Hand-over after the visit to the data hall operator

The customer cools rows of ten racks with liquid and needs the return header for each row: a long horizontal coolant manifold, hung above the racks, that collects from ten hoses. They expect to take 300 a year. An outage costs them far more than the header, so this is a premium product.

**Fits to**
- One end joins the hall's DN100 pipe, 114.3 mm outside, grooved to AWWA C606. The other end is dead.
- Ten outlets face down at 600 mm pitch, within 3 mm, each for an ISO 2852 clamp, 50.5 mm. The hall's hoses carry the quick connects.
- The hall's clamps for 114.3 mm pipe can sit anywhere along it and hold it against turning.

**Duty**
- 25% propylene glycol, 5 to 65 °C, 60 l/min from each rack (40 kW). Wetted metal must not rust.
- Loss through a fully open branch: under 1 bar.
- 10 bar working, 15 bar proof; no yielding at 30 bar.
- Each rack's flow is measured and held within 5% of a set value sent by the building controller. Full travel within 2 minutes. Supply 24 V, at most 70 W a header.

**Room and handling**
- At most 300 mm high overall, and 700 mm from the header's centreline toward the aisle.
- At most 130 kg dry. Nothing longer than 3.4 m fits the goods lift.

**Use**
- Anyone must be able to shut off one rack by hand, without power, with at most 100 N, and see from below that it is shut. People will also lean on whatever they work it by: allow 200 N.
- Each hose pulls down with 50 N.
- Flow equipment on one rack must be replaceable while the other nine run.
- The header must be bled of air and drained without opening a pipe joint.

---

**What hangs on the pipe**

Ten racks at 60 l/min put 600 l/min into the header. In DN100 pipe with a 108.3 mm bore that is 0.010 m³/s over 0.00921 m², or 1.1 m/s, so the given pipe size is comfortable. The harder load is the twist. A 50 N hose 595 mm out gives 30 N·m, and I estimate each branch at 6 kg full, centred 200 mm out, which adds about 12 N·m. That makes 42 N·m a branch, all on one side.

The goods lift rules out a single 6 m header, so I make two 3 m sections with five branches each. Two clamps a section then hold 5 × 42 / 2 = 105 N·m each against turning. From 5 to 65 °C the header grows 6 m × 16 × 10⁻⁶ × 60 = 5.8 mm, which the hangers must follow.

The mass limit settles the wall. Schedule 40S, 6.02 mm thick, would weigh about 98 kg in pipe alone. Pipe 3 mm thick weighs about 50 kg. At 30 bar its hoop stress is 3 × 114.3 / (2 × 3) = 57 MPa. In 316, with about 200 MPa proof stress, pressure needs only 0.86 mm of wall, so the spare 2.14 mm replaces the metal lost at each 44 mm branch hole.

A groove cut into 3 mm pipe would leave 0.89 mm. Rolling the groove would avoid that, but our shop has no roll groover. I weld on ends turned from heavier tube, bored to 104 mm, which leaves 3.04 mm under the groove. The price is four more welds and a 2.15 mm step at the crown.

The pipe joints are rigid grooved couplings. Their pads stay 1.5 mm apart, so the two M12 bolts clamp the keys onto the groove roots. End thrust at 30 bar is 3 × π/4 × 114.3² = 31 kN, taken on about 720 mm² of groove flank at 43 MPa. The halves are sand-cast ductile iron, enamelled, with bored keys; one pattern makes both. An EPDM gasket seals inside them.

**Where the branches leave, and which way they run**

A branch needs a shut-off, a regulator, a meter and a straight inlet to the meter. From the first flange to the outlet elbow that is 470 mm, so hanging it vertically breaks the 300 mm height. It has to run horizontally toward the aisle. Leaving from the header's side would save height but strand the lower half of the coolant. I leave from the bottom, run 115 mm below the header's axis, and turn down at the end. Each section then drains through any of its open branches.

The tube is DN25, 33.7 × 2 mm, where 60 l/min moves at 1.4 m/s. DN20 at 26.9 × 2 mm would run at 2.4 m/s. The stretch at the header carries the whole branch, so it is 2.6 mm thick and stands on a 54 mm nozzle that spreads the moment over the header's thin wall.

**Two valves, in this order**

One motorised valve could both regulate and shut off, but it could not be replaced with the row running. So the hand valve sits nearest the header and everything replaceable lies beyond it. Its solid end faces the aisle: with the rest of the branch removed, header pressure pushes the ball onto that end and not onto the screwed retainer.

Both are floating-ball valves with the same 38 mm ball, 24 mm bore, PTFE seats and stem, which doubles the batch of each. A 2 mm O-ring in a 1.5 mm space behind each seat is squeezed 25% and keeps the seat on the ball. The stem goes in from inside, so its collar stops it blowing out.

Shut at 10 bar, the ball is pushed with π/4 × 28.3² × 1 = 629 N. With friction of 0.1 on the sloping seat that costs about 1.4 N·m; preload and seals add more. I size the stem for 10 N·m. At the middle of the grip, 117 mm out, that is 85 N.

The lever hangs below, where people can reach and read it: along the pipe is open, across is shut. It slopes 6° away from the pipe for finger room. Two opposite pins in the body stop the hub at both ends, so a sideways shove goes into the pins and does not twist the stem. When the valve is shut, a lug on the hub lies under one on the body, and a 6 mm padlock goes through both.

In the regulating valve a PTFE disc with a V-shaped port lies on the ball's upstream side, so flow rises slowly at first. The port is 252 mm², which gives 4.0 m/s.

**Calm water for the meter**

The bought ultrasonic meter sits upstream of both valves, on the hose side, with 209 mm of straight pipe before it, about seven pipe bores. Ten bores would be 297 mm and push the ferrule out to 708 mm, past the limit. A bleed valve stands at the far end of that pipe, 189 mm from the meter, where air rises from the hose. It is opened by hand after a rack is filled: the small automatic vents are rated 16 bar, and the header must stand 30.

The meter contains the flow controller and drives a bought 24 V actuator that needs 90 s for full travel and holds without power. The actuator lifts off with the line full.

**Making 300 a year**

That means 3,000 branches and 6,000 valve bodies, enough for investment casting in 316 with stock left on seats, threads and faces. The hubs, with their lugs, are cast the same way in 304. Nozzles, flanges, bosses, tails, retainers, stems and ferrules are turned; pipes are sawn and drilled in jigs; the grip is injection moulded. I buy weld elbows, bushes, O-rings, fasteners, bleed valves, meters, actuators and padlocks.

Welds are TIG under argon. Sections and outlet pipes are pickled, polished and passivated before any seal goes in; a section is longer than our tank, so acid is pumped through it.

Order: weld the sections and outlet pipes; join the sections and end cap, and fit their bleed and drain valves; build each valve on the bench and test its seats; screw on the hand valves, then the regulating valves; fit levers and actuators; fit meters, outlet pipes and the branches' bleed and drain valves; wire, proof test, flush, part the middle joint for the lift and cap the ends.

**Check against the brief**

The model below still lacks a meter proven at 30 bar, the padlock and the strip for the middle joint, and the header can't be released without them.

- Height: met, 282 mm from the ferrules to the bleed valves on the crown. Reach: met, 645 mm over the drain valves.
- Mass: met, 113 kg. Longest piece: met, about 3.05 m for the section with its end cap.
- Pitch: to be measured. The pipe ends in the middle joint are set 3 mm apart by a strip that comes with the header, since pushed together they use up the whole tolerance. The fitter slides the gasket back onto one pipe, tightens the hall's clamps with the strip between the ends, then takes it out and centres the gasket. From there the joint can open 1.2 mm under pressure and heat adds 0.6 mm, which leaves 1.2 mm for welding.
- Pipe and hose connections: met, to AWWA C606 and ISO 2852.
- Wetted metal: met. It is stainless apart from the copper rings under the two end valves. The EPDM and PTFE seals suit the coolant from 5 to 65 °C.
- Working and proof pressure: to be confirmed by the 15 bar test.
- 30 bar: missed by the complete header. The pipe walls meet it by calculation, and every bleed and drain valve is a PN40 type, taller and dearer than the 16 bar ones that would miss it. But the meter has no stated rating. Its maker must show that it stands 30 bar without yielding, or I must find another that does. For the valve bodies and their screws, the end cap and the couplings, I must still work out the stresses at 30 bar before release.
- Loss: about 0.22 bar at the V port and 0.04 bar in the meter, plus bends. I expect well under 1 bar; to be tested.
- Flow within 5%: to be tested, with the bleed hole in the straight run and with air in the coolant.
- Travel and power: met, 90 s and 55 W at 24 V.
- Shut position: met, the lever lies across the pipe and shows from below.
- Hand force: 85 N at the torque I allow; to be tested. So is the regulating valve's torque, since its actuator gives only 5 N·m. If it needs more, a stronger actuator must fit within 70 / 10 − 3 = 4 W, since each meter takes 3 W.
- 200 N on the lever: met sideways, with 167 MPa in the lever at the hub against about 200 MPa for 304. To be tested for a pull straight down: 29 N·m on the stem's drilled flats, about 124 mm³, gives 234 MPa, above 316's 200 MPa, unless the hub's rim lands on the body first. So the stems are duplex steel 1.4462, dearer but with 450 MPa proof stress. The 8 mm bush then takes up to 6 × 29,000 / (12 × 8²) = 227 MPa at its ends, and the test must show that it holds. The lever has no catch, so a knock can move it. With a meter off, that would spray hot coolant at someone, so nothing beyond the hand valve comes off before its lever is padlocked shut. One padlock comes with each header; neither it nor the strip for the middle joint is in the model yet. Its shackle leaves the lever about 1.5° of play, and the ball opens only after 11°. A 200 N shove toward open puts 29,000 / 38 = 763 N on the lugs, which gives 77 MPa.
- 50 N hose: 42 N·m on the 33.7 × 2.6 mm branch gives only 23 MPa, but the header's 3 mm wall round the nozzle is to be tested. Nobody should hang on a branch: 200 N at its end adds 119 N·m. Someone may all the same, so the wall must pass its test at 42 + 119 = 161 N·m, or get a welded saddle. The clamp nearest that branch must then hold up to 105 + 119 = 224 N·m.
- Replacement with nine racks running: met, though changing a meter means draining that branch.
- Draining: met. A valve low in the end cap empties the header pipe to about 10 mm from its floor, level with the valve's own axis, and the open branches take the rest. But the branches hang lower and would empty only through their hoses. So each has a drain valve on the neck of its ferrule. About 0.02 l stays above the hose, and a puddle about 6 mm deep before each hand valve, held back by the lip of the V port. Bleeding: met. A valve takes air from the cap's crown, but about 0.25 l would stay behind the steps of the welded ends, so each header pipe has a bleed valve on its crown. These and the drain valves, which push the ferrules 23 mm lower, leave 18 mm of height free.
- Cost: not costed.

design.py (build123d, millimetres) builds the pieces and their assembly, and ends with product, the parts list, where each made piece names the folder of its shop programs. Its other words: bodies: what moves as one, the first standing still; joins: how the copies of a body hold; joints: a tree, each at 0 in the pose drawn; holds_by: the pair that keeps a setting, or hand, or load; stops: copies that meet at the end of a range; cables: drawn only; order: each copy with the way it comes from, and how far; show: about six seconds of the product at work; stands: false if it is held, hung or bolted down; mounted: what a wall, door or bench holds; yearly: how many are made in a year; spec: the ratings, loads, sizes and flows of such a product. Part 1 of 2:

FILE: design.py
"""Stainless row manifold: a DN100 return header in two sections with ten valved and metered rack drops."""
from math import cos, degrees, radians, sin, sqrt

from build123d import *


# Header: DN100 welded pipe, with ends grooved to AWWA C606
HEADER_Z, HEADER_D, HEADER_WALL = 193, 114.3, 3
SECTION, PITCH, FIRST_DROP, DROPS_A_SECTION = 3000, 600, 400, 5
BAND, GROOVE_W, GROOVE_D = 15.88, 9.53, 110.08
END_GAP = 3  # between the pipe ends in a coupling
END_L, END_BORE = 45, 104
CAP_L, CAP_HOLLOW, CAP_PORT_R, CAP_PORT_DEPTH = 30, 8, 44, 16  # the dead end, with a valve to bleed and one to drain
DUCT_D, DUCT_R, DUCT_END = 6, 48.8, 16.5  # from those ports to the bore's crown and floor

# Rigid grooved coupling: the pads stay apart, so that the bolts, at 30 N m, clamp the keys on the grooves' roots
RING_D, RING_W, RING_CROWN_W = 150, 49, 42
ROOM_D, ROOM_W, ROOM_CROWN_W, ROOM_R = 135, 36, 30, 2.5  # the gasket's room
PAD_GAP, KEY_CORE, KEY_FLANK_D, KEY_RELIEF = 1.5, 106, 118, 12  # the keys are bored, and eased over 12 degrees at their ends
PAD_W, PAD_H, PAD_REACH, BOLT_Y, CAST_DRAFT, PAD_BLEND = 33, 34, 98, 82, 2, 2.5
BOLT_SEAT, SPOT_D = 32.5, 27
BOLT_D, BOLT_L, BOLT_HOLE = 12, 85, 13
NECK_OVAL, NECK_H, OVAL_L, OVAL_DEPTH = 17, 6, 18, 8  # the track bolt's neck and its seat
GASKET_D, GASKET_WALL, LIP_GAP, LIP_BITE = 136, 2.8, 10, 1.2

# Drops: DN25 tube to ISO 1127, with weld elbows to EN 10253-4. Stations are distances from the header's axis toward the aisle.
# Coolant comes from the rack's outlet: through the straight pipe, which calms it for the meter, then both valves, to the header's inlet.
PIPE_D, PIPE_WALL, BEND_R, RUN_DROP = 33.7, 2, 38, 115
BRANCH_WALL = 2.6  # the branch carries the whole drop
PIPE_BORE, BRANCH_BORE = PIPE_D - 2 * PIPE_WALL, PIPE_D - 2 * BRANCH_WALL
NOZZLE_D, BRANCH_HOLE, NOZZLE_FOOT, NOZZLE_CONE = 54, 44, 50, (59, 71)  # spreads the drop's moment over the header's wall
ISOLATION_AT, CONTROL_AT, VENT_AT, OUTLET_AT = 120, 185, 537, 595

# Floating ball, seats, retainer and stem, alike in both valves, measured from the ball's centre
BALL_D, BALL_L, PORT, SLOT_W, SLOT_AT = 38, 28.6, 24, 6.2, 14.2
CAVITY_D, CAVITY_END, POCKET_D, POCKET_FLOOR = 39, 14, 33.4, 18
SEAT_D, SEAT_FACE, SEAT_BACK, SEAT_STEP_D, SEAT_STEP = 33.2, 12.7, 17.8, 28, 16.5
SPIGOT_D, SPIGOT_GROOVE_D, SPIGOT_GROOVE_W, SPIGOT_GROOVE_AT = 38.8, 35.8, 2.65, 19
M45, M45_PITCH, M45_RELIEF_D, M45_RELIEF_W = 45, 1.5, 45.4, 2.65
RETAINER_HEAD, RETAINER_SUNK, SPANNER_HOLE, SPANNER_R, SPANNER_DEPTH = 9, 0.1, 3, 18.7, 4
STEM_BORE, STEM_LAND_D, STEM_LAND_END, STEM_D = 12.5, 12.2, 29.3, 11.97  # only the journal bears, in its bush
STEM_TIP, STEM_TOP, TANG_W, FLATS_W, FLATS_AT, FLATS_LEAD = 14.5, 50, 6, 9, 38, 0.7
COLLAR_D, COLLAR_AT, COLLAR_T, WASHER_BORE, WASHER_T, RECESS_D = 16, 19.4, 2, 12.3, 1, 16.6
STEM_GROOVE_D, STEM_GROOVE_W, STEM_GROOVES = 10.2, 2, (23.8, 26.8)
BUSH_BORE, BUSH_D, BUSH_L, BUSH_TOP = 12, 14, 8, 38
RECESS_TOP, BUSH_AT = COLLAR_AT + COLLAR_T + WASHER_T, BUSH_TOP - BUSH_L
DISC_NOSE_D, DISC_D, DISC_FACE, DISC_BACK, DISC_ROOM_D, DISC_ROOM_END = 23.6, 26.8, 15.2, 22, 27, 22.2
PEG_D, PEG_Y, PEG_END, KEYWAY_D, KEYWAY_END = 4.5, 10.8, 25, 5, 25.6
V_PORT = ((2, 8.5), (-8.5, 2))  # the two rounds of the characterising port: place and radius
FACE_GROOVE_D, FACE_GROOVE_BORE, FACE_GLAND = 32, 26.6, 1.5  # flanges and unions close metal to metal on an O-ring 28 x 2

# Valve bodies
BODY_D, ISOLATION_FACE, ISOLATION_END, ISOLATION_NECK_D = 64, -33, 25, 38
FLANGE_T, SCREW_CIRCLE = 12, 55  # four M5 screws hold each body to the one before it
BARREL_D, BARREL_END, NOSE_END, NECK_BLEND, ROOT_R = 45, 34, 55, 3, 0.6
BARREL_AF, BARREL_FLATS_AT = 41, 20  # for a second spanner
CONTROL_NECK_D, PAD_TOP, ACTUATOR_PAD, ACTUATOR_PAD_T = 24, 56, 38, 6
ACTUATOR_CIRCLE, REGISTER_D, REGISTER_DEPTH, DRIVE_H = 36, 25, 2.5, 9  # ISO 5211 F03: a flat head of 9 stands 9 above the pad
DRIVE_ROOM_D, DRIVER_D, DRIVER_FOOT, DRIVER_SHOULDER, DRIVE_PLAY = 17, 16, 39, 53, 0.3
M5, M5_CLEAR, M5_DEPTH = 5, 5.5, 13
CONTROL_FACE = ISOLATION_AT + ISOLATION_END - CONTROL_AT

# Lever
HUB_D, HUB_FACE, HUB_TOP, SWING = 38, 38.3, 60, 90
SOCKET_W, SOCKET_L, SOCKET_R, HEAD_ROOM_D, HEAD_SEAT = 9.1, 12.05, 2.25, 10, 54.5
PIN_D, PIN_L, PIN_PRESS, PIN_SET, PIN_R, TRACK_W, TRACK_DEPTH = 6, 14, 0.02, 10, 13, 6.5, 4.5  # two opposite stop pins and their tracks
LOCK_R, LOCK_W, LOCK_T, LOCK_HOLE, LOCK_AT = 38, 15, 5, 7, (31, 39)  # lugs on the body and the hub, in line when shut, for a padlock
LEVER_D, LEVER_AT, LEVER_DROOP, LEVER_END = 12, 46, 6, 142
SHANK_HOLE, SHANK_PRESS, SHANK_FROM, SHANK_L = 11.5, 0.05, 7, 12.5  # the shank is knurled
GRIP_D, GRIP_L, GRIP_TAPER = 17, 56, 12
GRIP_WALL, GRIP_BORE = 3, 11.6  # stretched over the lever
KEEP_D, KEEP_AT, KEEP_W = 11, 5, 3.15  # a ring in the grip drops into this groove near the lever's end

# Unions: ISO 228 G1 1/4 with flat faces, tightened to 80 N m
G114, G114_PITCH, G114_L, RELIEF_D, RELIEF_W = 41.91, 2.309, 16, 38.4, 5
TAIL_L, TAIL_COLLAR_D, TAIL_COLLAR_T = 36, 38.5, 4
NUT_D, NUT_AF, NUT_L, NUT_RIM, NUT_NOSE_D, NUT_TAPER = 53, 50, 26, 9, 42, 6
NUT_LIP, NUT_BORE, NUT_THREAD_L = 6, 34.2, 15

# Bought units: flow meter and actuator
METER_L, METER_TUBE_D, METER_NUT_AF, METER_NECK = 108, 36, 46, 27  # its nut runs back along the neck, clear of the valve
METER_W, METER_DECK, METER_TOP, METER_REAR, METER_FRONT = 72, 84, 119, 10, 124
METER_TRAY, METER_KEEL = 68, ((12, 24, 30, 78), (42, 28, 28, 86), (68, 46, 18, 104))  # keel rows: height, width, rear, front
GLAND_X, GLAND_Y, GLAND_D, GROMMET_X, GROMMET_D = 24, 104, 16, -27, 9
ACTUATOR_W, ACTUATOR_FRONT, ACTUATOR_STEP, ACTUATOR_REAR = 54, -42, 20, 78
ACTUATOR_DECK, ACTUATOR_SEAM, ACTUATOR_TOP, OUTPUT_D, KNOB_D, POINTER_W = 24, 42, 57, 16, 22, 6
OUTPUT_COLLAR_D, OUTPUT_COLLAR_T = 20, 3
LEAD_D, LEAD_X, LEAD_LOOP, ACTUATOR_LEAD, METER_LEAD = 5, 42, 33, (-20, 12), (76, 30)  # the lead between them, and y and z of its glands

# Bleed and drain ports: ISO 228 G1/4. The hose from the rack's outlet meets the face of an ISO 2852 clamp ferrule, 50.5.
G14, G14_PITCH, SEAL_T = 13.16, 1.337, 1.5
BOSS_D, BOSS_TOP = 20, 30
CROWN_TOP, CROWN_AT = 69, 1300  # the boss on each header pipe's crown, midway between two drops
VENT_HOLE = 14  # in the pipe, under the boss
BLEED_L, BLEED_THREAD_L = 20, 10
VENT_SEAL_D, VENT_SEAL_DEPTH = 17.2, 1.2  # the room of the O-ring in a boss
DRAIN_AT = 15  # below the outlet elbow, on the ferrule's neck and clear of the hose's clamp
FERRULE_D, FERRULE_L, FERRULE_RIM, FERRULE_CONE, BEAD_CIRCLE, BEAD_R, BEAD_DEPTH = 50.5, 40, 2.85, 3.1, 43.5, 1.5, 1.6

METER_AT = CONTROL_AT + NOSE_END
TAIL_AT = METER_AT + METER_L
PIPE_AT, ELBOW_AT = TAIL_AT + TAIL_L, OUTLET_AT - BEND_R
PIPE_FROM = END_GAP / 2 + END_L
BRANCH_XS = [FIRST_DROP + i * PITCH for i in range(DROPS_A_SECTION)]
UP = (Align.CENTER, Align.CENTER, Align.MIN)
DOWN = (Align.CENTER, Align.CENTER, Align.MAX)


def section(*points):
    """Half the section of a round piece, from (diameter, z) corners."""
    with BuildSketch(Plane.XZ) as sketch:
        with BuildLine():
            Polyline([(d / 2, z) for d, z in points], close=True)
        make_face()
    return sketch.sketch


def four_on(circle):
    return [(x * circle / sqrt(8), y * circle / sqrt(8)) for x, y in ((1, 1), (-1, 1), (-1, -1), (1, -1))]


def cavity(face):
    """The ball's room, from the retainer's shoulder with a lead-in for its O-ring to the floor of the seat's pocket."""
    shoulder = face + RETAINER_HEAD
    return [(CAVITY_D + 1.2, shoulder), (CAVITY_D, shoulder + 1.5), (CAVITY_D, CAVITY_END), (POCKET_D, CAVITY_END), (POCKET_D, POCKET_FLOOR)]


def mouth(face):
    """The retainer's thread, M45 x 1.5, and its relief."""
    shoulder = face + RETAINER_HEAD
    return [(M45, face), (M45, shoulder - M45_RELIEF_W), (M45_RELIEF_D, shoulder - M45_RELIEF_W), (M45_RELIEF_D, shoulder)]


def nose(end):
    """A male G1 1/4 end with its relief, from the face back."""
    return [(RELIEF_D, end), (G114, end - 1.75), (G114, end - G114_L), (RELIEF_D, end - G114_L), (RELIEF_D, end - G114_L - RELIEF_W)]


def grooved(length):
    return [(HEADER_D - 1, 0), (HEADER_D, 0.5), (HEADER_D, BAND), (GROOVE_D, BAND), (GROOVE_D, BAND + GROOVE_W), (HEADER_D, BAND + GROOVE_W), (HEADER_D, length)]


# Header and couplings

def make_header_pipe():
    with BuildPart() as pipe:
        with BuildSketch(Plane.YZ.offset(PIPE_FROM)):
            Circle(HEADER_D / 2)
            Circle(HEADER_D / 2 - HEADER_WALL, mode=Mode.SUBTRACT)
        extrude(amount=SECTION - 2 * PIPE_FROM)
        with Locations([(x, 0, 0) for x in BRANCH_XS]):
            Cylinder(BRANCH_HOLE / 2, HEADER_D, align=DOWN, mode=Mode.SUBTRACT)
        with Locations((CROWN_AT, 0, 0)):
            Cylinder(VENT_HOLE / 2, HEADER_D, align=UP, mode=Mode.SUBTRACT)
    return pipe.part


END_INSIDE = [(HEADER_D - 2 * HEADER_WALL, END_L), (END_BORE, END_L - 12), (END_BORE, 0)]


def make_grooved_end():
    with BuildPart() as end:
        revolve(section(*grooved(END_L), *END_INSIDE), Axis.Z)
    return end.part


def make_end_cap():
    """Each port is blind; its duct takes the air from the very top of the bore, or the dregs from the very bottom."""
    with BuildPart() as cap:
        revolve(section(*grooved(CAP_L), (0, CAP_L), (0, CAP_HOLLOW), (END_BORE, CAP_HOLLOW), (END_BORE, 0)), Axis.Z)
        with Locations((CAP_PORT_R, 0, CAP_L), (-CAP_PORT_R, 0, CAP_L)):
            Hole(G14 / 2, CAP_PORT_DEPTH)
        with Locations((DUCT_R, 0, DUCT_END), (-DUCT_R, 0, DUCT_END)):
            Cylinder(DUCT_D / 2, DUCT_END, align=DOWN, mode=Mode.SUBTRACT)
            Cone(DUCT_D / 2, 0, 0.3 * DUCT_D, align=UP, mode=Mode.SUBTRACT)
    return cap.part


JOINT_FACE = Plane.XY.offset(PAD_GAP / 2)
KEY_END = (GROOVE_D / 2 / cos(radians(KEY_RELIEF)), 0)
KEY_TANGENT = (GROOVE_D / 2 * cos(radians(KEY_RELIEF)), GROOVE_D / 2 * sin(radians(KEY_RELIEF)))


def make_coupling_outside():
    """The ring and its pads, before the core hollows them; the ring's axis is x."""
    with BuildPart() as half:
        with BuildSketch(Plane.XY) as ring:
            with BuildLine():
                side = [(RING_W / 2, KEY_CORE / 2 - 1), (RING_W / 2, GROOVE_D / 2), (RING_CROWN_W / 2, RING_D / 2)]
                Polyline(*side, *[(-x, y) for x, y in reversed(side)], close=True)
            make_face()
            fillet(ring.vertices().group_by(Axis.Y)[-1], 3)
        revolve(axis=Axis.X, revolution_arc=180)
        with BuildSketch():
            RectangleRounded(PAD_W, 2 * PAD_REACH, 8)
        extrude(amount=PAD_H, taper=CAST_DRAFT)
        fillet([e for e in half.edges(Select.NEW) if e.center().Z > 1 and abs(e.center().Y) > GROOVE_D / 2], PAD_BLEND)
        split(bisect_by=JOINT_FACE)
    return half.part


def make_coupling_inside():
    """The two keys as cast, with square flanks, and the gasket's room between them."""
    side = [(0, RING_W / 2), (KEY_CORE, RING_W / 2), (KEY_CORE, ROOM_W / 2), (KEY_FLANK_D, ROOM_W / 2), (ROOM_D, ROOM_CROWN_W / 2)]
    with BuildPart() as inside:
        revolve(section(*side, *[(d, -z) for d, z in reversed(side)]), Axis.Z)
        fillet(inside.edges().filter_by(GeomType.CIRCLE).sort_by(SortBy.RADIUS)[-2:], ROOM_R)
    return Rot(0, 90, 0) * inside.part


def make_coupling_half():
    """Its keys carry the end thrust, and grip the grooves against the twist of the drops."""
    with BuildPart() as half:
        add(make_coupling_outside())
        add(make_coupling_inside(), mode=Mode.SUBTRACT)
        with BuildSketch(Plane.YZ):
            with BuildLine():
                Polyline(KEY_TANGENT, KEY_END, (0, 0))
                RadiusArc((0, GROOVE_D / 2), KEY_TANGENT, GROOVE_D / 2)
                mirror(about=Plane.YZ)
            make_face()
        extrude(amount=RING_W, both=True, mode=Mode.SUBTRACT)
        with Locations((0, BOLT_Y, PAD_H), (0, -BOLT_Y, PAD_H)):
            CounterBoreHole(BOLT_HOLE / 2, SPOT_D / 2, PAD_H - BOLT_SEAT)
        with BuildSketch(Plane.XY.offset(BOLT_SEAT)):
            with Locations((0, BOLT_Y), (0, -BOLT_Y)):
                SlotOverall(OVAL_L, BOLT_HOLE)
        extrude(amount=-OVAL_DEPTH, mode=Mode.SUBTRACT)
    return half.part


HEEL, CROWN, LIP_D = ROOM_W / 2 - 1, ROOM_CROWN_W / 2, HEADER_D - 2 * LIP_BITE


def make_gasket_core():
    """The gasket's hollow, and the gap between its lips."""
    side = [(0, LIP_GAP / 2), (LIP_D + 4, LIP_GAP / 2), (LIP_D + 2 * GASKET_WALL, HEEL - GASKET_WALL), (GASKET_D - 2 * GASKET_WALL, CROWN - GASKET_WALL)]
    with BuildPart() as core:
        revolve(section(*side, *[(d, -z) for d, z in reversed(side)]), Axis.Z)
    return core.part


def make_coupling_gasket():
    """A C-section whose two lips bear on the pipes' smooth bands; the halves press on its crown."""
    side = [(GASKET_D, CROWN), (HEADER_D + 2, HEEL), (LIP_D, HEEL - 1)]
    with BuildPart() as gasket:
        revolve(section(*side, *[(d, -z) for d, z in reversed(side)]), Axis.Z)
        add(make_gasket_core(), mode=Mode.SUBTRACT)
        fillet(gasket.edges().filter_by(GeomType.CIRCLE).sort_by(SortBy.RADIUS)[-2:], ROOM_R)
    return gasket.part


# Pipework of a drop. Pieces on its run have z toward the aisle and y up.

NOZZLE_END = RUN_DROP - BEND_R
NOZZLE_OUTSIDE = [(PIPE_D, NOZZLE_END), (PIPE_D, NOZZLE_CONE[1]), (NOZZLE_D, NOZZLE_CONE[0]), (NOZZLE_D, NOZZLE_FOOT)]
NOZZLE_INSIDE = [(BRANCH_HOLE, NOZZLE_FOOT), (BRANCH_HOLE, NOZZLE_CONE[0] - 1), (BRANCH_BORE, NOZZLE_CONE[1] - 4), (BRANCH_BORE, NOZZLE_END)]


def make_branch_nozzle():
    """A welding outlet, coped to the header, whose axis is x."""
    with BuildPart() as nozzle:
        revolve(section(*NOZZLE_OUTSIDE, *NOZZLE_INSIDE), Axis.Z)
        Cylinder(HEADER_D / 2, 2 * NOZZLE_D, rotation=(0, 90, 0), mode=Mode.SUBTRACT)
    return nozzle.part


def make_elbow(wall):
    """Starts at the origin along z, and turns toward -y."""
    with BuildPart() as elbow:
        with BuildSketch():
            Circle(PIPE_D / 2)
            Circle(PIPE_D / 2 - wall, mode=Mode.SUBTRACT)
        revolve(axis=Axis((0, -BEND_R, 0), (1, 0, 0)), revolution_arc=90)
    return elbow.part


def make_outlet_pipe():
    with BuildPart() as pipe:
        add(make_ring(PIPE_D, PIPE_BORE, ELBOW_AT - PIPE_AT))
        with BuildSketch(Plane.ZX):
            with Locations((VENT_AT - PIPE_AT, 0)):
                Circle(VENT_HOLE / 2)
        extrude(amount=PIPE_D, mode=Mode.SUBTRACT)
    return pipe.part


def make_boss(pipe_d, top):
    """Coped to the pipe, whose axis is x, and set on it, so that a port for bleeding is the highest place."""
    with BuildPart() as boss:
        Cylinder(BOSS_D / 2, top, align=UP)
        with Locations((0, 0, top)):
            CounterBoreHole(G14 / 2, VENT_SEAL_D / 2, VENT_SEAL_DEPTH)
        Cylinder(pipe_d / 2, 2 * BOSS_D, rotation=(0, 90, 0), mode=Mode.SUBTRACT)
    return boss.part


def make_vent_boss():
    """Serves the drains too."""
    return make_boss(PIPE_D, BOSS_TOP)


def make_crown_boss():
    return make_boss(HEADER_D, CROWN_TOP)


FERRULE_OUTSIDE = [(PIPE_D, 0), (PIPE_D, FERRULE_L - FERRULE_RIM - FERRULE_CONE), (FERRULE_D, FERRULE_L - FERRULE_RIM), (FERRULE_D, FERRULE_L)]


def make_ferrule():
    with BuildPart() as ferrule:
        revolve(section(*FERRULE_OUTSIDE, (PIPE_BORE, FERRULE_L), (PIPE_BORE, 0)), Axis.Z)
        with BuildSketch(Plane.ZX):
            with Locations((DRAIN_AT, 0)):
                Circle(VENT_HOLE / 2)
        extrude(amount=PIPE_D, mode=Mode.SUBTRACT)
        with Locations((0, 0, FERRULE_L + BEAD_R - BEAD_DEPTH)):
            Torus(BEAD_CIRCLE / 2, BEAD_R, mode=Mode.SUBTRACT)
    return ferrule.part


TAIL_OUTSIDE = [(PIPE_D, TAIL_L), (PIPE_D, TAIL_COLLAR_T), (TAIL_COLLAR_D, TAIL_COLLAR_T), (TAIL_COLLAR_D, 0)]
TAIL_INSIDE = [(PORT, 0), (PORT, TAIL_COLLAR_T + 2), (PIPE_BORE, TAIL_L - 8), (PIPE_BORE, TAIL_L)]


def make_union_tail():
    """Its bore narrows gently to the meter's."""
    with BuildPart() as tail:
        revolve(section(*TAIL_OUTSIDE, *TAIL_INSIDE), Axis.Z)
        add(make_face_groove(0), mode=Mode.SUBTRACT)
    return tail.part


NUT_MOUTH = NUT_LIP - NUT_L  # the lip bears at z = 0
NUT_OUTSIDE = [(NUT_D - 2, NUT_MOUTH), (NUT_D, NUT_MOUTH + 1), (NUT_D, NUT_LIP - NUT_TAPER), (NUT_NOSE_D, NUT_LIP)]
NUT_INSIDE = [(NUT_BORE, NUT_LIP), (NUT_BORE, 0), (G114 + 0.6, 0), (G114 + 0.6, NUT_MOUTH + NUT_THREAD_L), (G114, NUT_MOUTH + NUT_THREAD_L), (G114, NUT_MOUTH)]

def make_union_nut():
    with BuildPart() as nut:
        revolve(section(*NUT_OUTSIDE, *NUT_INSIDE), Axis.Z)
        with BuildSketch(Plane.XY.offset(NUT_MOUTH + NUT_RIM)):
            Circle(NUT_D)
            RegularPolygon(NUT_AF / 2, 6, major_radius=False, mode=Mode.SUBTRACT)
        extrude(amount=NUT_L, mode=Mode.SUBTRACT)
    return nut.part


def make_ring(outside, bore, thickness):
    with BuildPart() as ring:
        Cylinder(outside / 2, thickness, align=UP)
        Hole(bore / 2)
    return ring.part


def make_face_groove(z):
    return Pos(0, 0, z) * make_ring(FACE_GROOVE_D, FACE_GROOVE_BORE, FACE_GLAND)


# Valves, each closed by its own retainer. The origin of the bodies and of all that they hold is the ball's centre.

INLET_END, INLET_BACK = BEND_R - ISOLATION_AT, ISOLATION_FACE - FLANGE_T
INLET_OUTSIDE = [(PIPE_D, INLET_END), (PIPE_D, INLET_BACK - 2), (PIPE_D + 4, INLET_BACK), (BODY_D - 1, INLET_BACK), (BODY_D, INLET_BACK + 0.5), (BODY_D, ISOLATION_FACE)]
INLET_MOUTH = [(BRANCH_BORE, INLET_END), (PORT, INLET_END + 12)]


def make_inlet_flange():
    with BuildPart() as flange:
        revolve(section(*INLET_OUTSIDE[::-1], *INLET_MOUTH, (PORT, ISOLATION_FACE)), Axis.Z)
        with Locations(four_on(SCREW_CIRCLE)):
            Hole(M5_CLEAR / 2)
    return flange.part


RETAINER_POCKET = [(POCKET_D, -CAVITY_END), (POCKET_D, -POCKET_FLOOR), (PORT, -POCKET_FLOOR)]


def retainer_outside(face):
    """From the tip to the back: spigot, shoulder and thread."""
    shoulder, back, lead = face + RETAINER_HEAD, face + RETAINER_SUNK, 0.6 * M45_PITCH
    return [(SPIGOT_D - 1.2, -CAVITY_END), (SPIGOT_D, -CAVITY_END - 0.6), (SPIGOT_D, shoulder),
            (M45 - 2 * lead, shoulder), (M45, shoulder - lead), (M45, back + lead), (M45 - 2 * lead, back)]

def make_retainer(face):
    """Carries the second seat, and is screwed to its shoulder with a pin spanner, just under that face of the body."""
    back = face + RETAINER_SUNK
    with BuildPart() as retainer:
        revolve(section(*retainer_outside(face), (PORT, back), *RETAINER_POCKET[::-1]), Axis.Z)
        with Locations((0, 0, -SPIGOT_GROOVE_AT - SPIGOT_GROOVE_W)):
            add(make_ring(M45, SPIGOT_GROOVE_D, SPIGOT_GROOVE_W), mode=Mode.SUBTRACT)
        add(make_face_groove(face), mode=Mode.SUBTRACT)
        with Locations((SPANNER_R, 0, back), (-SPANNER_R, 0, back)):
            Hole(SPANNER_HOLE / 2, SPANNER_DEPTH)
    return retainer.part


def make_isolation_retainer():
    return make_retainer(ISOLATION_FACE)


def make_control_retainer():
    return make_retainer(CONTROL_FACE)


def make_stem_way():
    """Along y: the recess for the stem's collar, a 30 degree lead-in and the bore for its O-rings, and the seat of its bush."""
    with BuildPart() as way:
        revolve(section((0, 0), (RECESS_D, 0), (RECESS_D, RECESS_TOP), (STEM_BORE + 1, RECESS_TOP), (STEM_BORE, RECESS_TOP + 0.87),
                        (STEM_BORE, BUSH_AT - 0.5), (BUSH_D - 0.5, BUSH_AT - 0.5), (BUSH_D - 0.5, BUSH_AT), (BUSH_D, BUSH_AT), (BUSH_D, BUSH_TOP), (0, BUSH_TOP)), Axis.Z)
    return Rot(-90, 0, 0) * way.part


TRACK_ANGLES = (90, 270)
PINS_XZ = [(PIN_R * cos(radians(angle + SWING / 2)), PIN_R * sin(radians(angle + SWING / 2))) for angle in TRACK_ANGLES]


def make_necked(barrel_d, start, end, neck_d, neck_top):
    """A valve's barrel along z, with a neck along y blended into it."""
    with BuildPart() as body:
        with Locations((0, 0, start)):
            Cylinder(barrel_d / 2, end - start, align=UP)
        with BuildSketch(Plane.ZX):
            Circle(neck_d / 2)
        extrude(amount=neck_top)
        fillet(body.edges().filter_by(GeomType.BSPLINE), NECK_BLEND)
    return body.part


def make_lock_lug(start):
    """Along x from the stem's axis, which is z."""
    with BuildPart() as lug:
        with BuildSketch(Plane.XY.offset(start)):
            with Locations((LOCK_R / 2, 0)):
                SlotOverall(LOCK_R + LOCK_W, LOCK_W)
            with Locations((LOCK_R, 0)):
                Circle(LOCK_HOLE / 2, mode=Mode.SUBTRACT)
        extrude(amount=LOCK_T)
    return lug.part


def make_isolation_outside():
    return Rot(0, 0, 180) * make_necked(BODY_D, ISOLATION_FACE, ISOLATION_END, ISOLATION_NECK_D, BUSH_TOP)


def make_isolation_body():
    """Its neck points down. With the drop taken off, the header's pressure pushes the ball onto the solid end."""
    with BuildPart() as body:
        add(make_isolation_outside())
        add(make_lock_lug(LOCK_AT[0]), rotation=(90, 0, 0))
        revolve(section((0, ISOLATION_FACE), *mouth(ISOLATION_FACE), *cavity(ISOLATION_FACE), (PORT, POCKET_FLOOR), (PORT, ISOLATION_END), (0, ISOLATION_END)),
                Axis.Z, mode=Mode.SUBTRACT)
        add(make_stem_way(), rotation=(0, 0, 180), mode=Mode.SUBTRACT)
        with Locations(Plane.XZ.offset(BUSH_TOP)), Locations(PINS_XZ):
            Hole((PIN_D - PIN_PRESS) / 2, PIN_SET)
        with Locations((0, 0, ISOLATION_END), (0, 0, ISOLATION_FACE)), Locations(four_on(SCREW_CIRCLE)):
            Hole(M5 / 2, M5_DEPTH)
    return body.part


CONTROL_INSIDE = [*cavity(CONTROL_FACE), (DISC_ROOM_D, POCKET_FLOOR), (DISC_ROOM_D, DISC_ROOM_END), (PORT, DISC_ROOM_END)]


def make_keyway():
    """Takes the disc's peg."""
    with BuildPart() as keyway:
        with Locations((0, PEG_Y)):
            Cylinder(KEYWAY_D / 2, KEYWAY_END, align=UP)
    return keyway.part


def make_control_outside(stock=0):
    """Barrel, neck, flange and pad, with that much stock on the faces that are cut."""
    with BuildPart() as body:
        add(make_necked(BARREL_D, CONTROL_FACE, BARREL_END + stock, CONTROL_NECK_D, PAD_TOP))
        with Locations((0, 0, CONTROL_FACE + FLANGE_T)):
            Cylinder(BODY_D / 2 + stock, FLANGE_T + stock, align=DOWN)
        with BuildSketch(Plane.ZX.offset(PAD_TOP - ACTUATOR_PAD_T)):
            RectangleRounded(ACTUATOR_PAD, ACTUATOR_PAD, 6)
        extrude(amount=ACTUATOR_PAD_T + stock)
        rounds = body.edges().filter_by(GeomType.CIRCLE)
        fillet([e for e in rounds if abs(2 * e.radius - CONTROL_NECK_D) < 0.01 or abs(2 * e.radius - BARREL_D) < 0.01 and e.arc_center.Z < 0], ROOT_R)
        with BuildSketch(Plane.XZ):
            with Locations([(side * (BARREL_AF + BARREL_D) / 2, BARREL_FLATS_AT + BARREL_D / 2) for side in (1, -1)]):
                RectangleRounded(BARREL_D, BARREL_D, 1.5)
        extrude(amount=BARREL_D, both=True, mode=Mode.SUBTRACT)
    return body.part


def make_control_body():
    with BuildPart() as body:
        add(make_control_outside())
        revolve(section((0, NOSE_END), *nose(NOSE_END), (0, BARREL_END)), Axis.Z)
        revolve(section((0, CONTROL_FACE), *mouth(CONTROL_FACE), *CONTROL_INSIDE, (PORT, NOSE_END), (0, NOSE_END)), Axis.Z, mode=Mode.SUBTRACT)
        add([make_stem_way(), make_keyway(), make_face_groove(NOSE_END - FACE_GLAND)], mode=Mode.SUBTRACT)
        with Locations(Plane.ZX.offset(PAD_TOP)):
            CounterBoreHole(DRIVE_ROOM_D / 2, REGISTER_D / 2, REGISTER_DEPTH, PAD_TOP - BUSH_TOP)
            with Locations(four_on(ACTUATOR_CIRCLE)):
                Hole(M5_CLEAR / 2, ACTUATOR_PAD_T)
        with Locations((0, 0, CONTROL_FACE)), Locations(four_on(SCREW_CIRCLE)):
            Hole(M5_CLEAR / 2, FLANGE_T)
    return body.part


def make_ball():
    """The port runs along z, the slot for the stem lies on +y."""
    with BuildPart() as ball:
        Sphere(BALL_D / 2)
        Box(BALL_D, BALL_D, BALL_L, mode=Mode.INTERSECT)
        Hole(PORT / 2)
        with Locations((0, SLOT_AT, 0)):
            Box(BALL_D, BALL_D, SLOT_W, align=(Align.CENTER, Align.MIN, Align.CENTER), mode=Mode.SUBTRACT)
    return ball.part


SEAT_OUTSIDE = [(SEAT_D, SEAT_FACE), (SEAT_D, SEAT_STEP), (SEAT_STEP_D, SEAT_STEP), (SEAT_STEP_D, SEAT_BACK)]


def make_seat():
    """An O-ring on the step behind it, squeezed by a quarter, presses it onto the ball; its friction holds the lever at any setting."""
    with BuildPart() as seat:
        revolve(section(*SEAT_OUTSIDE, (PORT, SEAT_BACK), (PORT, SEAT_FACE)), Axis.Z)
        Sphere(BALL_D / 2, mode=Mode.SUBTRACT)
    return seat.part


DISC_OUTSIDE = [(DISC_NOSE_D, DISC_FACE), (DISC_NOSE_D, POCKET_FLOOR), (DISC_D, POCKET_FLOOR), (DISC_D, DISC_BACK)]


def make_v_port():
    with BuildSketch() as port:
        with BuildLine():
            for x, r in V_PORT:
                CenterArc((x, 0), r, 0, 360)
        make_hull()
    return port.sketch


def make_characterising_disc():
    """The stream holds it on the ball, and its peg keeps the tip of the V on -x, which the ball uncovers first."""
    with BuildPart() as disc:
        revolve(section((0, DISC_FACE), *DISC_OUTSIDE, (0, DISC_BACK)), Axis.Z)
        Sphere(BALL_D / 2, mode=Mode.SUBTRACT)
        extrude(make_v_port(), DISC_BACK, dir=(0, 0, 1), mode=Mode.SUBTRACT)
        with Locations((0, PEG_Y, DISC_BACK)):
            Cylinder(PEG_D / 2, PEG_END - DISC_BACK, align=UP)
    return disc.part


def make_flats(width, start, end):
    """What is cut from a round end to leave two flats."""
    with BuildPart() as waste:
        with BuildSketch(Plane.XY.offset(start)):
            Circle(COLLAR_D)
            Rectangle(width, 2 * COLLAR_D, mode=Mode.SUBTRACT)
        extrude(amount=end - start)
    return waste.part


STEM_OUTSIDE = [(STEM_D, STEM_TOP), (STEM_D, BUSH_AT), (STEM_LAND_D, STEM_LAND_END), (STEM_LAND_D, COLLAR_AT + COLLAR_T),
                (COLLAR_D, COLLAR_AT + COLLAR_T), (COLLAR_D, STEM_TIP)]


def make_stem():
    """It goes in from inside, so that its collar keeps it from blowing out."""
    with BuildPart() as stem:
        revolve(section((0, STEM_TOP), *STEM_OUTSIDE, (0, STEM_TIP)), Axis.Z)
        with Locations([(0, 0, z) for z in STEM_GROOVES]):
            add(make_ring(COLLAR_D, STEM_GROOVE_D, STEM_GROOVE_W), mode=Mode.SUBTRACT)
        add([make_flats(TANG_W, STEM_TIP, COLLAR_AT), make_flats(FLATS_W, FLATS_AT, STEM_TOP)], mode=Mode.SUBTRACT)
        chamfer(stem.edges().group_by(Axis.Z)[-1], FLATS_LEAD)
        with Locations((0, 0, STEM_TOP)):
            Hole(M5 / 2, M5_DEPTH)
    return stem.part


DRIVER_TOP = PAD_TOP + DRIVE_H
DRIVER_OUTSIDE = [(STEM_D, DRIVER_TOP), (STEM_D, DRIVER_SHOULDER), (DRIVER_D, DRIVER_SHOULDER), (DRIVER_D, DRIVER_FOOT)]


def make_spindle_driver():
    """Sits on the control stem's flats, and carries them up through the pad into the actuator."""
    with BuildPart() as driver:
        revolve(section((0, DRIVER_TOP), *DRIVER_OUTSIDE, (0, DRIVER_FOOT)), Axis.Z)
        add(make_flats(FLATS_W, DRIVER_SHOULDER + 1, DRIVER_TOP), mode=Mode.SUBTRACT)
        chamfer(driver.edges().group_by(Axis.Z)[-1], FLATS_LEAD)
        with BuildSketch(Plane.XY.offset(DRIVER_FOOT)):
            RectangleRounded(SOCKET_W, SOCKET_L, SOCKET_R)
        extrude(amount=STEM_TOP - DRIVER_FOOT, mode=Mode.SUBTRACT)
    return driver.part


def make_thrust_washer():
    return make_ring(COLLAR_D, WASHER_BORE, WASHER_T)


LEVER_PLACE = Location((0, 0, LEVER_AT), (0, LEVER_DROOP - 90, 0))
TRACK_HALF = SWING / 2 - degrees((TRACK_W - PIN_D) / 2 / PIN_R)  # its ends meet the pin after a quarter turn


def make_hub():
    with BuildPart() as hub:
        with Locations((0, 0, HUB_FACE)):
            Cylinder(HUB_D / 2, HUB_TOP - HUB_FACE, align=UP)
        chamfer(hub.edges().sort_by(Axis.Z)[-1], 2)
        add(make_lock_lug(LOCK_AT[1]))
        with BuildSketch(Plane.XY.offset(HUB_FACE)):
            RectangleRounded(SOCKET_W, SOCKET_L, SOCKET_R)
        extrude(amount=STEM_TOP - HUB_FACE, mode=Mode.SUBTRACT)
        with BuildSketch(Plane.XY.offset(HUB_FACE)):
            for angle in TRACK_ANGLES:
                with BuildLine(mode=Mode.PRIVATE):
                    track = CenterArc((0, 0), PIN_R, angle - TRACK_HALF, 2 * TRACK_HALF)
                SlotArc(track, TRACK_W)
        extrude(amount=TRACK_DEPTH, dir=(0, 0, 1), mode=Mode.SUBTRACT)
        with Locations((0, 0, HUB_TOP)):
            CounterBoreHole(M5_CLEAR / 2, HEAD_ROOM_D / 2, HUB_TOP - HEAD_SEAT)
        with Locations(LEVER_PLACE * Pos(0, 0, SHANK_FROM)):
            Cylinder(SHANK_HOLE / 2, HUB_D, align=UP, mode=Mode.SUBTRACT)
    return hub.part


LEVER_SHANK = [(SHANK_HOLE - 1, SHANK_FROM), (SHANK_HOLE + SHANK_PRESS, SHANK_FROM + 1.5), (SHANK_HOLE + SHANK_PRESS, SHANK_FROM + SHANK_L + 1),
               (LEVER_D, SHANK_FROM + SHANK_L + 3)]


def make_lever():
    with BuildPart() as lever:
        revolve(section((0, SHANK_FROM), *LEVER_SHANK, (LEVER_D, LEVER_END - 1), (LEVER_D - 2, LEVER_END), (0, LEVER_END)), Axis.Z)
        with Locations((0, 0, LEVER_END - KEEP_AT - KEEP_W)):
            add(make_ring(GRIP_D, KEEP_D, KEEP_W), mode=Mode.SUBTRACT)
    return lever.part


def make_grip():
    """Its floor lies at z = 0."""
    mouth, ring = GRIP_WALL - GRIP_L, KEEP_D - (LEVER_D - GRIP_BORE)
    with BuildPart() as grip:
        revolve(section((0, GRIP_WALL), (GRIP_D, GRIP_WALL), (GRIP_D, mouth + GRIP_TAPER), (GRIP_BORE + 2.4, mouth), (GRIP_BORE, mouth), (GRIP_BORE, 0), (0, 0)), Axis.Z)
        fillet(grip.edges().sort_by(Axis.Z)[-1], 2)
        revolve(section((GRIP_BORE, -KEEP_AT), (ring, -KEEP_AT - 0.3), (ring, 1 - KEEP_AT - KEEP_W), (GRIP_BORE, -KEEP_AT - KEEP_W)), Axis.Z)
    return grip.part


# Bought rotary actuator: the origin is on the valve's pad, z up, y toward the header.

def make_lead_gland(y, z):
    """Grips the lead where it leaves a unit's right side."""
    with BuildPart() as gland:
        with Locations(Location((LEAD_X, y, z), (0, 90, 0))):
            Cone(LEAD_D + 1, LEAD_D - 1, 17, align=DOWN)
    return gland.part


def make_actuator_base():
    with BuildPart() as base:
        with BuildSketch():
            with Locations((0, (ACTUATOR_REAR + ACTUATOR_FRONT) / 2)):
                RectangleRounded(ACTUATOR_W, ACTUATOR_REAR - ACTUATOR_FRONT, 10)
        extrude(amount=ACTUATOR_DECK)
        chamfer(base.edges().group_by(Axis.Z)[0], 4)
        with BuildSketch(Plane.XY.offset(ACTUATOR_DECK)):
            with Locations((0, (ACTUATOR_REAR + ACTUATOR_STEP) / 2)):
                RectangleRounded(ACTUATOR_W - 3, ACTUATOR_REAR - ACTUATOR_STEP - 3, 9)
        extrude(amount=ACTUATOR_SEAM - ACTUATOR_DECK)
        with Locations((-14, POINTER_W / 2 + 2, ACTUATOR_DECK), (POINTER_W / 2 + 2, -14, ACTUATOR_DECK)):  # end stops
            Box(4, 4, 5, align=UP)
        add(make_lead_gland(*ACTUATOR_LEAD))
        Cylinder(REGISTER_D / 2 - 0.05, REGISTER_DEPTH - 0.5, align=DOWN)
        Hole(OUTPUT_D / 2 + 0.1)
        Cylinder(OUTPUT_COLLAR_D / 2 + 0.1, 2 * OUTPUT_COLLAR_T + 0.2, mode=Mode.SUBTRACT)
        with Locations(four_on(ACTUATOR_CIRCLE)):
            Hole(M5 / 2, M5_DEPTH)
    return base.part


def make_actuator_cover():
    with BuildPart() as cover:
        with BuildSketch(Plane.XY.offset(ACTUATOR_SEAM)):
            with Locations((0, (ACTUATOR_REAR + ACTUATOR_STEP) / 2)):
                RectangleRounded(ACTUATOR_W, ACTUATOR_REAR - ACTUATOR_STEP, 6)
        extrude(amount=ACTUATOR_TOP - ACTUATOR_SEAM)
        fillet(cover.edges().group_by(Axis.Z)[-1], 2)
    return cover.part


def make_actuator_release():
    with BuildPart() as release:
        with BuildSketch(Plane.XY.offset(ACTUATOR_TOP)):
            with Locations((10, ACTUATOR_REAR - 9)):
                RectangleRounded(28, 13, 4)
        extrude(amount=7, taper=8)
    return release.part


def make_actuator_output():
    """The steel shaft, with its socket behind the mounting face, and the plastic pointer on top of it as one piece"""
    with BuildPart() as output:
        Cylinder(OUTPUT_D / 2, ACTUATOR_DECK, align=UP)
        Cylinder(OUTPUT_COLLAR_D / 2, OUTPUT_COLLAR_T, align=UP)
        with BuildSketch(Plane.XY.offset(ACTUATOR_DECK)):
            Circle(KNOB_D / 2)
            with Locations((-9, 0)):
                Rectangle(18, POINTER_W)
        extrude(amount=ACTUATOR_SEAM - ACTUATOR_DECK)
        fillet(output.edges().group_by(Axis.Z)[-1], 2)
        with BuildSketch():
            Circle(STEM_D / 2 + 0.1)
            Rectangle(SOCKET_W, OUTPUT_D, mode=Mode.INTERSECT)
        extrude(amount=DRIVE_H + DRIVE_PLAY, mode=Mode.SUBTRACT)
    return output.part


# Bought ultrasonic flow meter: the origin is the face that meets the control valve.

def make_meter_tube():
    with BuildPart() as tube:
        revolve(section((PORT, 0), (TAIL_COLLAR_D, 0), (TAIL_COLLAR_D, TAIL_COLLAR_T), (PIPE_D, TAIL_COLLAR_T), (PIPE_D, METER_NECK), (METER_TUBE_D, METER_NECK + 2),
                        (METER_TUBE_D, METER_L - G114_L - RELIEF_W), *reversed(nose(METER_L)), (PORT, METER_L)), Axis.Z)
    return tube.part


def make_meter_nut():
    with BuildPart() as nut:
        revolve(section((METER_NUT_AF - 1, NUT_MOUTH), (NUT_D, NUT_MOUTH + 2), (NUT_D, NUT_LIP - 2), (METER_NUT_AF - 1, NUT_LIP), *NUT_INSIDE), Axis.Z)
        with BuildSketch():
            RegularPolygon(METER_NUT_AF / 2, 6, major_radius=False)
        extrude(amount=NUT_L, both=True, mode=Mode.INTERSECT)
    return nut.part


def make_meter_base():
    """A tray under the cover, on a keel that holds the transducers."""
    with BuildPart() as base:
        for y, width, rear, front in METER_KEEL:
            with BuildSketch(Plane.ZX.offset(y)):
                with Locations(((rear + front) / 2, 0)):
                    RectangleRounded(front - rear, width, 4)
        loft(ruled=True)
        with BuildSketch(Plane.ZX.offset(METER_DECK)):
            with Locations(((METER_REAR + METER_FRONT) / 2 - 3, 0)):
                RectangleRounded(METER_FRONT - METER_REAR - 2, METER_W - 3, 7)
        extrude(amount=METER_TRAY - METER_DECK, taper=8)
        Cylinder(METER_TUBE_D / 2, METER_L, align=UP, mode=Mode.SUBTRACT)
        add(make_meter_grommet(), mode=Mode.SUBTRACT)
        add(make_lead_gland(*METER_LEAD))
    return base.part


def make_meter_grommet():
    with BuildPart() as grommet:
        with Locations((GROMMET_X, (METER_DECK + METER_TRAY) / 2, METER_FRONT - 12)):
            Cylinder(GROMMET_D / 2, 12, align=UP)
    return grommet.part

def make_meter_cover():
    with BuildPart() as cover:
        with BuildSketch(Plane.ZX.offset(METER_DECK)):
            with Locations(((METER_REAR + METER_FRONT) / 2 - 3, 0)):
                RectangleRounded(METER_FRONT - METER_REAR + 6, METER_W, 3)
        extrude(amount=10)
        with BuildSketch(Plane.ZX.offset(METER_DECK + 10)) as hood:
            with Locations(((METER_REAR + METER_FRONT) / 2 + 1, 0)):
                Rectangle(METER_FRONT - METER_REAR - 2, METER_W)
            chamfer(hood.vertices().group_by(Axis.X)[0], 16)
        extrude(amount=METER_TOP - METER_DECK - 10)
        fillet(cover.edges().group_by(Axis.Y)[-1], 2)
        add(make_meter_terminals(), mode=Mode.SUBTRACT)
    return cover.part


def make_meter_terminals():
    """The field connections: two cable glands and a covered network socket."""
    glands = [(-GLAND_X, GLAND_Y), (GLAND_X, GLAND_Y)]
    with BuildPart() as block, Locations((0, 0, METER_FRONT)):
        with Locations((0, GLAND_Y - 1)):
            Box(METER_W - 4, 22, 5)
            Box(22, 16, 10, align=UP)
        with Locations(glands):
            with Locations((0, 2, 2.5)):
                Box(20, 28, 16, align=DOWN)
            Cylinder(GLAND_D / 2 + 1, 11, align=UP)
            Cone(GLAND_D / 2 + 1, GLAND_D / 2 - 2, 20, align=UP)
            with Locations((0, 0, 20)):
                Hole(3, 8)
    return block.part


# Other bought parts

def make_bleed_valve():
    """A key opens its needle; the head swivels, and its nozzle takes a hose."""
    with BuildPart() as valve:
        with BuildSketch():
            RegularPolygon(9.5, 6, major_radius=False)
        extrude(amount=4)
        Cylinder(G14 / 2, BLEED_THREAD_L, align=DOWN)
        Cylinder(6, BLEED_L, align=UP)
        with Locations((0, 0, BLEED_L - 3.5)):
            Cylinder(3, 20, rotation=(0, 90, 0), align=UP)
        with Locations((0, 0, BLEED_L)):
            Box(5, 5, 4, align=DOWN, mode=Mode.SUBTRACT)
    return valve.part

def make_track_bolt():
    with BuildPart() as bolt:
        Cylinder(BOLT_D, 7, align=UP)
        fillet(bolt.edges().sort_by(Axis.Z)[-1], 6)
        with BuildSketch():
            SlotOverall(NECK_OVAL, BOLT_D + 0.4)
        extrude(amount=-NECK_H)
        Cylinder(BOLT_D / 2, BOLT_L, align=DOWN)
        chamfer(bolt.edges().sort_by(Axis.Z)[0], 1)
    return bolt.part


def make_flange_nut():
    with BuildPart() as nut:
        with BuildSketch():
            RegularPolygon(9, 6, major_radius=False)
        extrude(amount=12)
        revolve(section((0, 0), (26, 0), (26, 1.8), (18, 3.6), (0, 3.6)), Axis.Z)
        Hole(BOLT_D / 2)
    return nut.part


def make_cap_screw(length):
    with BuildPart() as screw:
        Cylinder(4.25, M5, align=UP)
        Cylinder(M5 / 2, length, align=DOWN)
        with BuildSketch(Plane.XY.offset(M5)):
            RegularPolygon(2, 6, major_radius=False)
        extrude(amount=-2.75, mode=Mode.SUBTRACT)
    return screw.part


def make_hexagon_bolt(length):
    with BuildPart() as bolt:
        with BuildSketch():
            RegularPolygon(4, 6, major_radius=False)
        extrude(amount=3.5)
        Cylinder(M5 / 2, length, align=DOWN)
    return bolt.part


def make_stop_pin():
    with BuildPart() as pin:
        Cylinder(PIN_D / 2, PIN_L, align=UP)
        chamfer(pin.edges().filter_by(GeomType.CIRCLE), PIN_D / 10)
    return pin.part


def make_stem_bush():
    with BuildPart() as bush:
        add(make_ring(BUSH_D, BUSH_BORE, BUSH_L))
        chamfer(bush.edges().filter_by(GeomType.CIRCLE).sort_by(SortBy.RADIUS)[-2:], 0.3)
    return bush.part


def make_o_ring(bore, cord):
    with BuildPart() as ring:
        Torus((bore + cord) / 2, cord / 2)
    return ring.part


RUN_Z = HEADER_Z - RUN_DROP
STARTS = (-SECTION, 0)
JOINT_XS = (-SECTION, 0, SECTION)
DROP_XS = [start + x for start in STARTS for x in BRANCH_XS]


def on_runs(station):
    """That station of each drop, with z toward the aisle and y up."""
    return [Location((x, -station, RUN_Z), (90, 0, 0)) for x in DROP_XS]


if __name__ == "__main__":
    pipe, end, half, gasket = make_header_pipe(), make_grooved_end(), make_coupling_half(), make_coupling_gasket()
    bolt, flange_nut, bleed_valve, sealing_ring = make_track_bolt(), make_flange_nut(), make_bleed_valve(), make_ring(18, 14, SEAL_T)
    nozzle, branch, inlet = make_branch_nozzle(), make_elbow(BRANCH_WALL), make_inlet_flange()
    isolation_body, control_body, bush, driver = make_isolation_body(), make_control_body(), make_stem_bush(), make_spindle_driver()
    isolation_retainer, control_retainer = make_isolation_retainer(), make_control_retainer()
    ball, seat, disc, stem, washer = make_ball(), make_seat(), make_characterising_disc(), make_stem(), make_thrust_washer()
    body_ring, seat_ring, stem_ring, vent_ring = make_o_ring(35.5, 2), make_o_ring(28, 2), make_o_ring(10, 1.5), make_o_ring(13, 1.5)
    hub, lever, grip, pin = make_hub(), make_lever(), make_grip(), make_stop_pin()
    body_screw, hub_screw, actuator_bolt = make_cap_screw(20), make_cap_screw(12), make_hexagon_bolt(16)
    actuator_base, actuator_cover, release, output = make_actuator_base(), make_actuator_cover(), make_actuator_release(), make_actuator_output()
    meter_tube, meter_nut, meter_base, meter_cover = make_meter_tube(), make_meter_nut(), make_meter_base(), make_meter_cover()
    terminals, grommet, face_ring, tail, nut = make_meter_terminals(), make_meter_grommet(), make_o_ring(28, 2), make_union_tail(), make_union_nut()
    outlet_pipe, outlet, boss, crown_boss, ferrule = make_outlet_pipe(), make_elbow(PIPE_WALL), make_vent_boss(), make_crown_boss(), make_ferrule()

    flip, upright = Rot(180, 0, 0), Rot(-90, 0, 0)
    joints = [Location((x, 0, HEADER_Z)) for x in JOINT_XS]
    cap_place = joints[-1] * Location((END_GAP / 2, 0, 0), (0, 90, 0))
    ports = [cap_place * Pos(x, 0, CAP_L) for x in (-CAP_PORT_R, CAP_PORT_R)]
    isolations, controls, meters = on_runs(ISOLATION_AT), on_runs(CONTROL_AT), on_runs(METER_AT)
    valves = isolations + controls
    hand_stems = [at * Rot(90, 0, 0) for at in isolations]
    stems = hand_stems + [at * upright for at in controls]
    pads = [at * upright * Pos(0, 0, PAD_TOP) for at in controls]
    drains = [at * Pos(0, -BEND_R - DRAIN_AT, 0) * Rot(0, 0, -90) for at in on_runs(OUTLET_AT)]
    bosses = [at * upright * Rot(0, 0, 90) for at in on_runs(VENT_AT)] + drains
    crowns = [Location((x + CROWN_AT, 0, HEADER_Z)) for x in STARTS]
    tops = [at * Pos(0, 0, BOSS_TOP) for at in bosses] + [at * Pos(0, 0, CROWN_TOP) for at in crowns]
    bleeds = [at * Pos(0, 0, SEAL_T) for at in ports] + tops
    screw_seats = [Pos(x, y, z) * side for z, side in ((INLET_BACK, flip), (ISOLATION_END + FLANGE_T, Rot())) for x, y in four_on(SCREW_CIRCLE)]
    face_grooves = (ISOLATION_AT + ISOLATION_FACE, CONTROL_AT + CONTROL_FACE, METER_AT - FACE_GLAND, TAIL_AT)

    assembly = Compound(children=[
        *[Location((x, 0, HEADER_Z)) * pipe for x in STARTS],  # Header pipe
        *[Location((x + at, 0, HEADER_Z), (0, way, 0)) * end for x in STARTS for at, way in ((END_GAP / 2, 90), (SECTION - END_GAP / 2, -90))],  # Grooved end
        cap_place * make_end_cap(),  # End cap-1
        *[at * sealing_ring for at in ports],  # Sealing ring
        *[at * bleed_valve for at in bleeds],  # Bleed valve
        *[at * side * half for at in joints for side in (Rot(), flip)],  # Coupling half
        *[at * Rot(0, 90, 0) * gasket for at in joints],  # Coupling gasket
        *[at * Pos(0, y, -BOLT_SEAT) * flip * bolt for at in joints for y in (-BOLT_Y, BOLT_Y)],  # Track bolt
        *[at * Pos(0, y, BOLT_SEAT) * flange_nut for at in joints for y in (-BOLT_Y, BOLT_Y)],  # Flange nut
        *[Location((x, 0, HEADER_Z), (0, 180, 0)) * nozzle for x in DROP_XS],  # Branch nozzle
        *[Location((x, 0, RUN_Z + BEND_R), (0, 180, 0)) * branch for x in DROP_XS],  # Branch elbow
        *[at * inlet for at in isolations],  # Inlet flange
        *[at * isolation_body for at in isolations],  # Isolation body
        *[at * control_body for at in controls],  # Control body
        *[at * isolation_retainer for at in isolations],  # Isolation retainer
        *[at * control_retainer for at in controls],  # Control retainer
        *[at * face_ring for station in face_grooves for at in on_runs(station + FACE_GLAND / 2)],  # Face O-ring
        *[at * place * body_screw for at in isolations for place in screw_seats],  # Body screw
        *[at * Pos(0, 0, -SPIGOT_GROOVE_AT - SPIGOT_GROOVE_W / 2) * body_ring for at in valves],  # Body O-ring
        *[at * Rot(0, 0, 90) * Rot(90, 0, 0) * ball for at in stems],  # Ball
        *[at * side * seat for side in (flip, Rot()) for at in valves],  # Seat
        *[at * side * Pos(0, 0, (SEAT_STEP + POCKET_FLOOR) / 2) * seat_ring for side in (flip, Rot()) for at in valves],  # Seat O-ring
        *[at * disc for at in controls],  # Characterising disc
        *[at * stem for at in stems],  # Stem
        *[at * Pos(0, 0, COLLAR_AT + COLLAR_T) * washer for at in stems],  # Thrust washer
        *[at * Pos(0, 0, z + STEM_GROOVE_W / 2) * stem_ring for z in STEM_GROOVES for at in stems],  # Stem O-ring
        *[at * Pos(0, 0, BUSH_AT) * bush for at in stems],  # Stem bush
        *[at * upright * driver for at in controls],  # Spindle driver
        *[at * Pos(x, y, BUSH_TOP - PIN_SET) * pin for x, y in PINS_XZ for at in hand_stems],  # Stop pin
        *[at * hub for at in hand_stems],  # Hub
        *[at * Pos(0, 0, HEAD_SEAT) * hub_screw for at in hand_stems],  # Hub screw, thread lock
        *[at * LEVER_PLACE * lever for at in hand_stems],  # Lever
        *[at * LEVER_PLACE * Pos(0, 0, LEVER_END) * grip for at in hand_stems],  # Grip
        *[at * actuator_base for at in pads],  # Actuator base
        *[at * actuator_cover for at in pads],  # Actuator cover
        *[at * release for at in pads],  # Actuator release
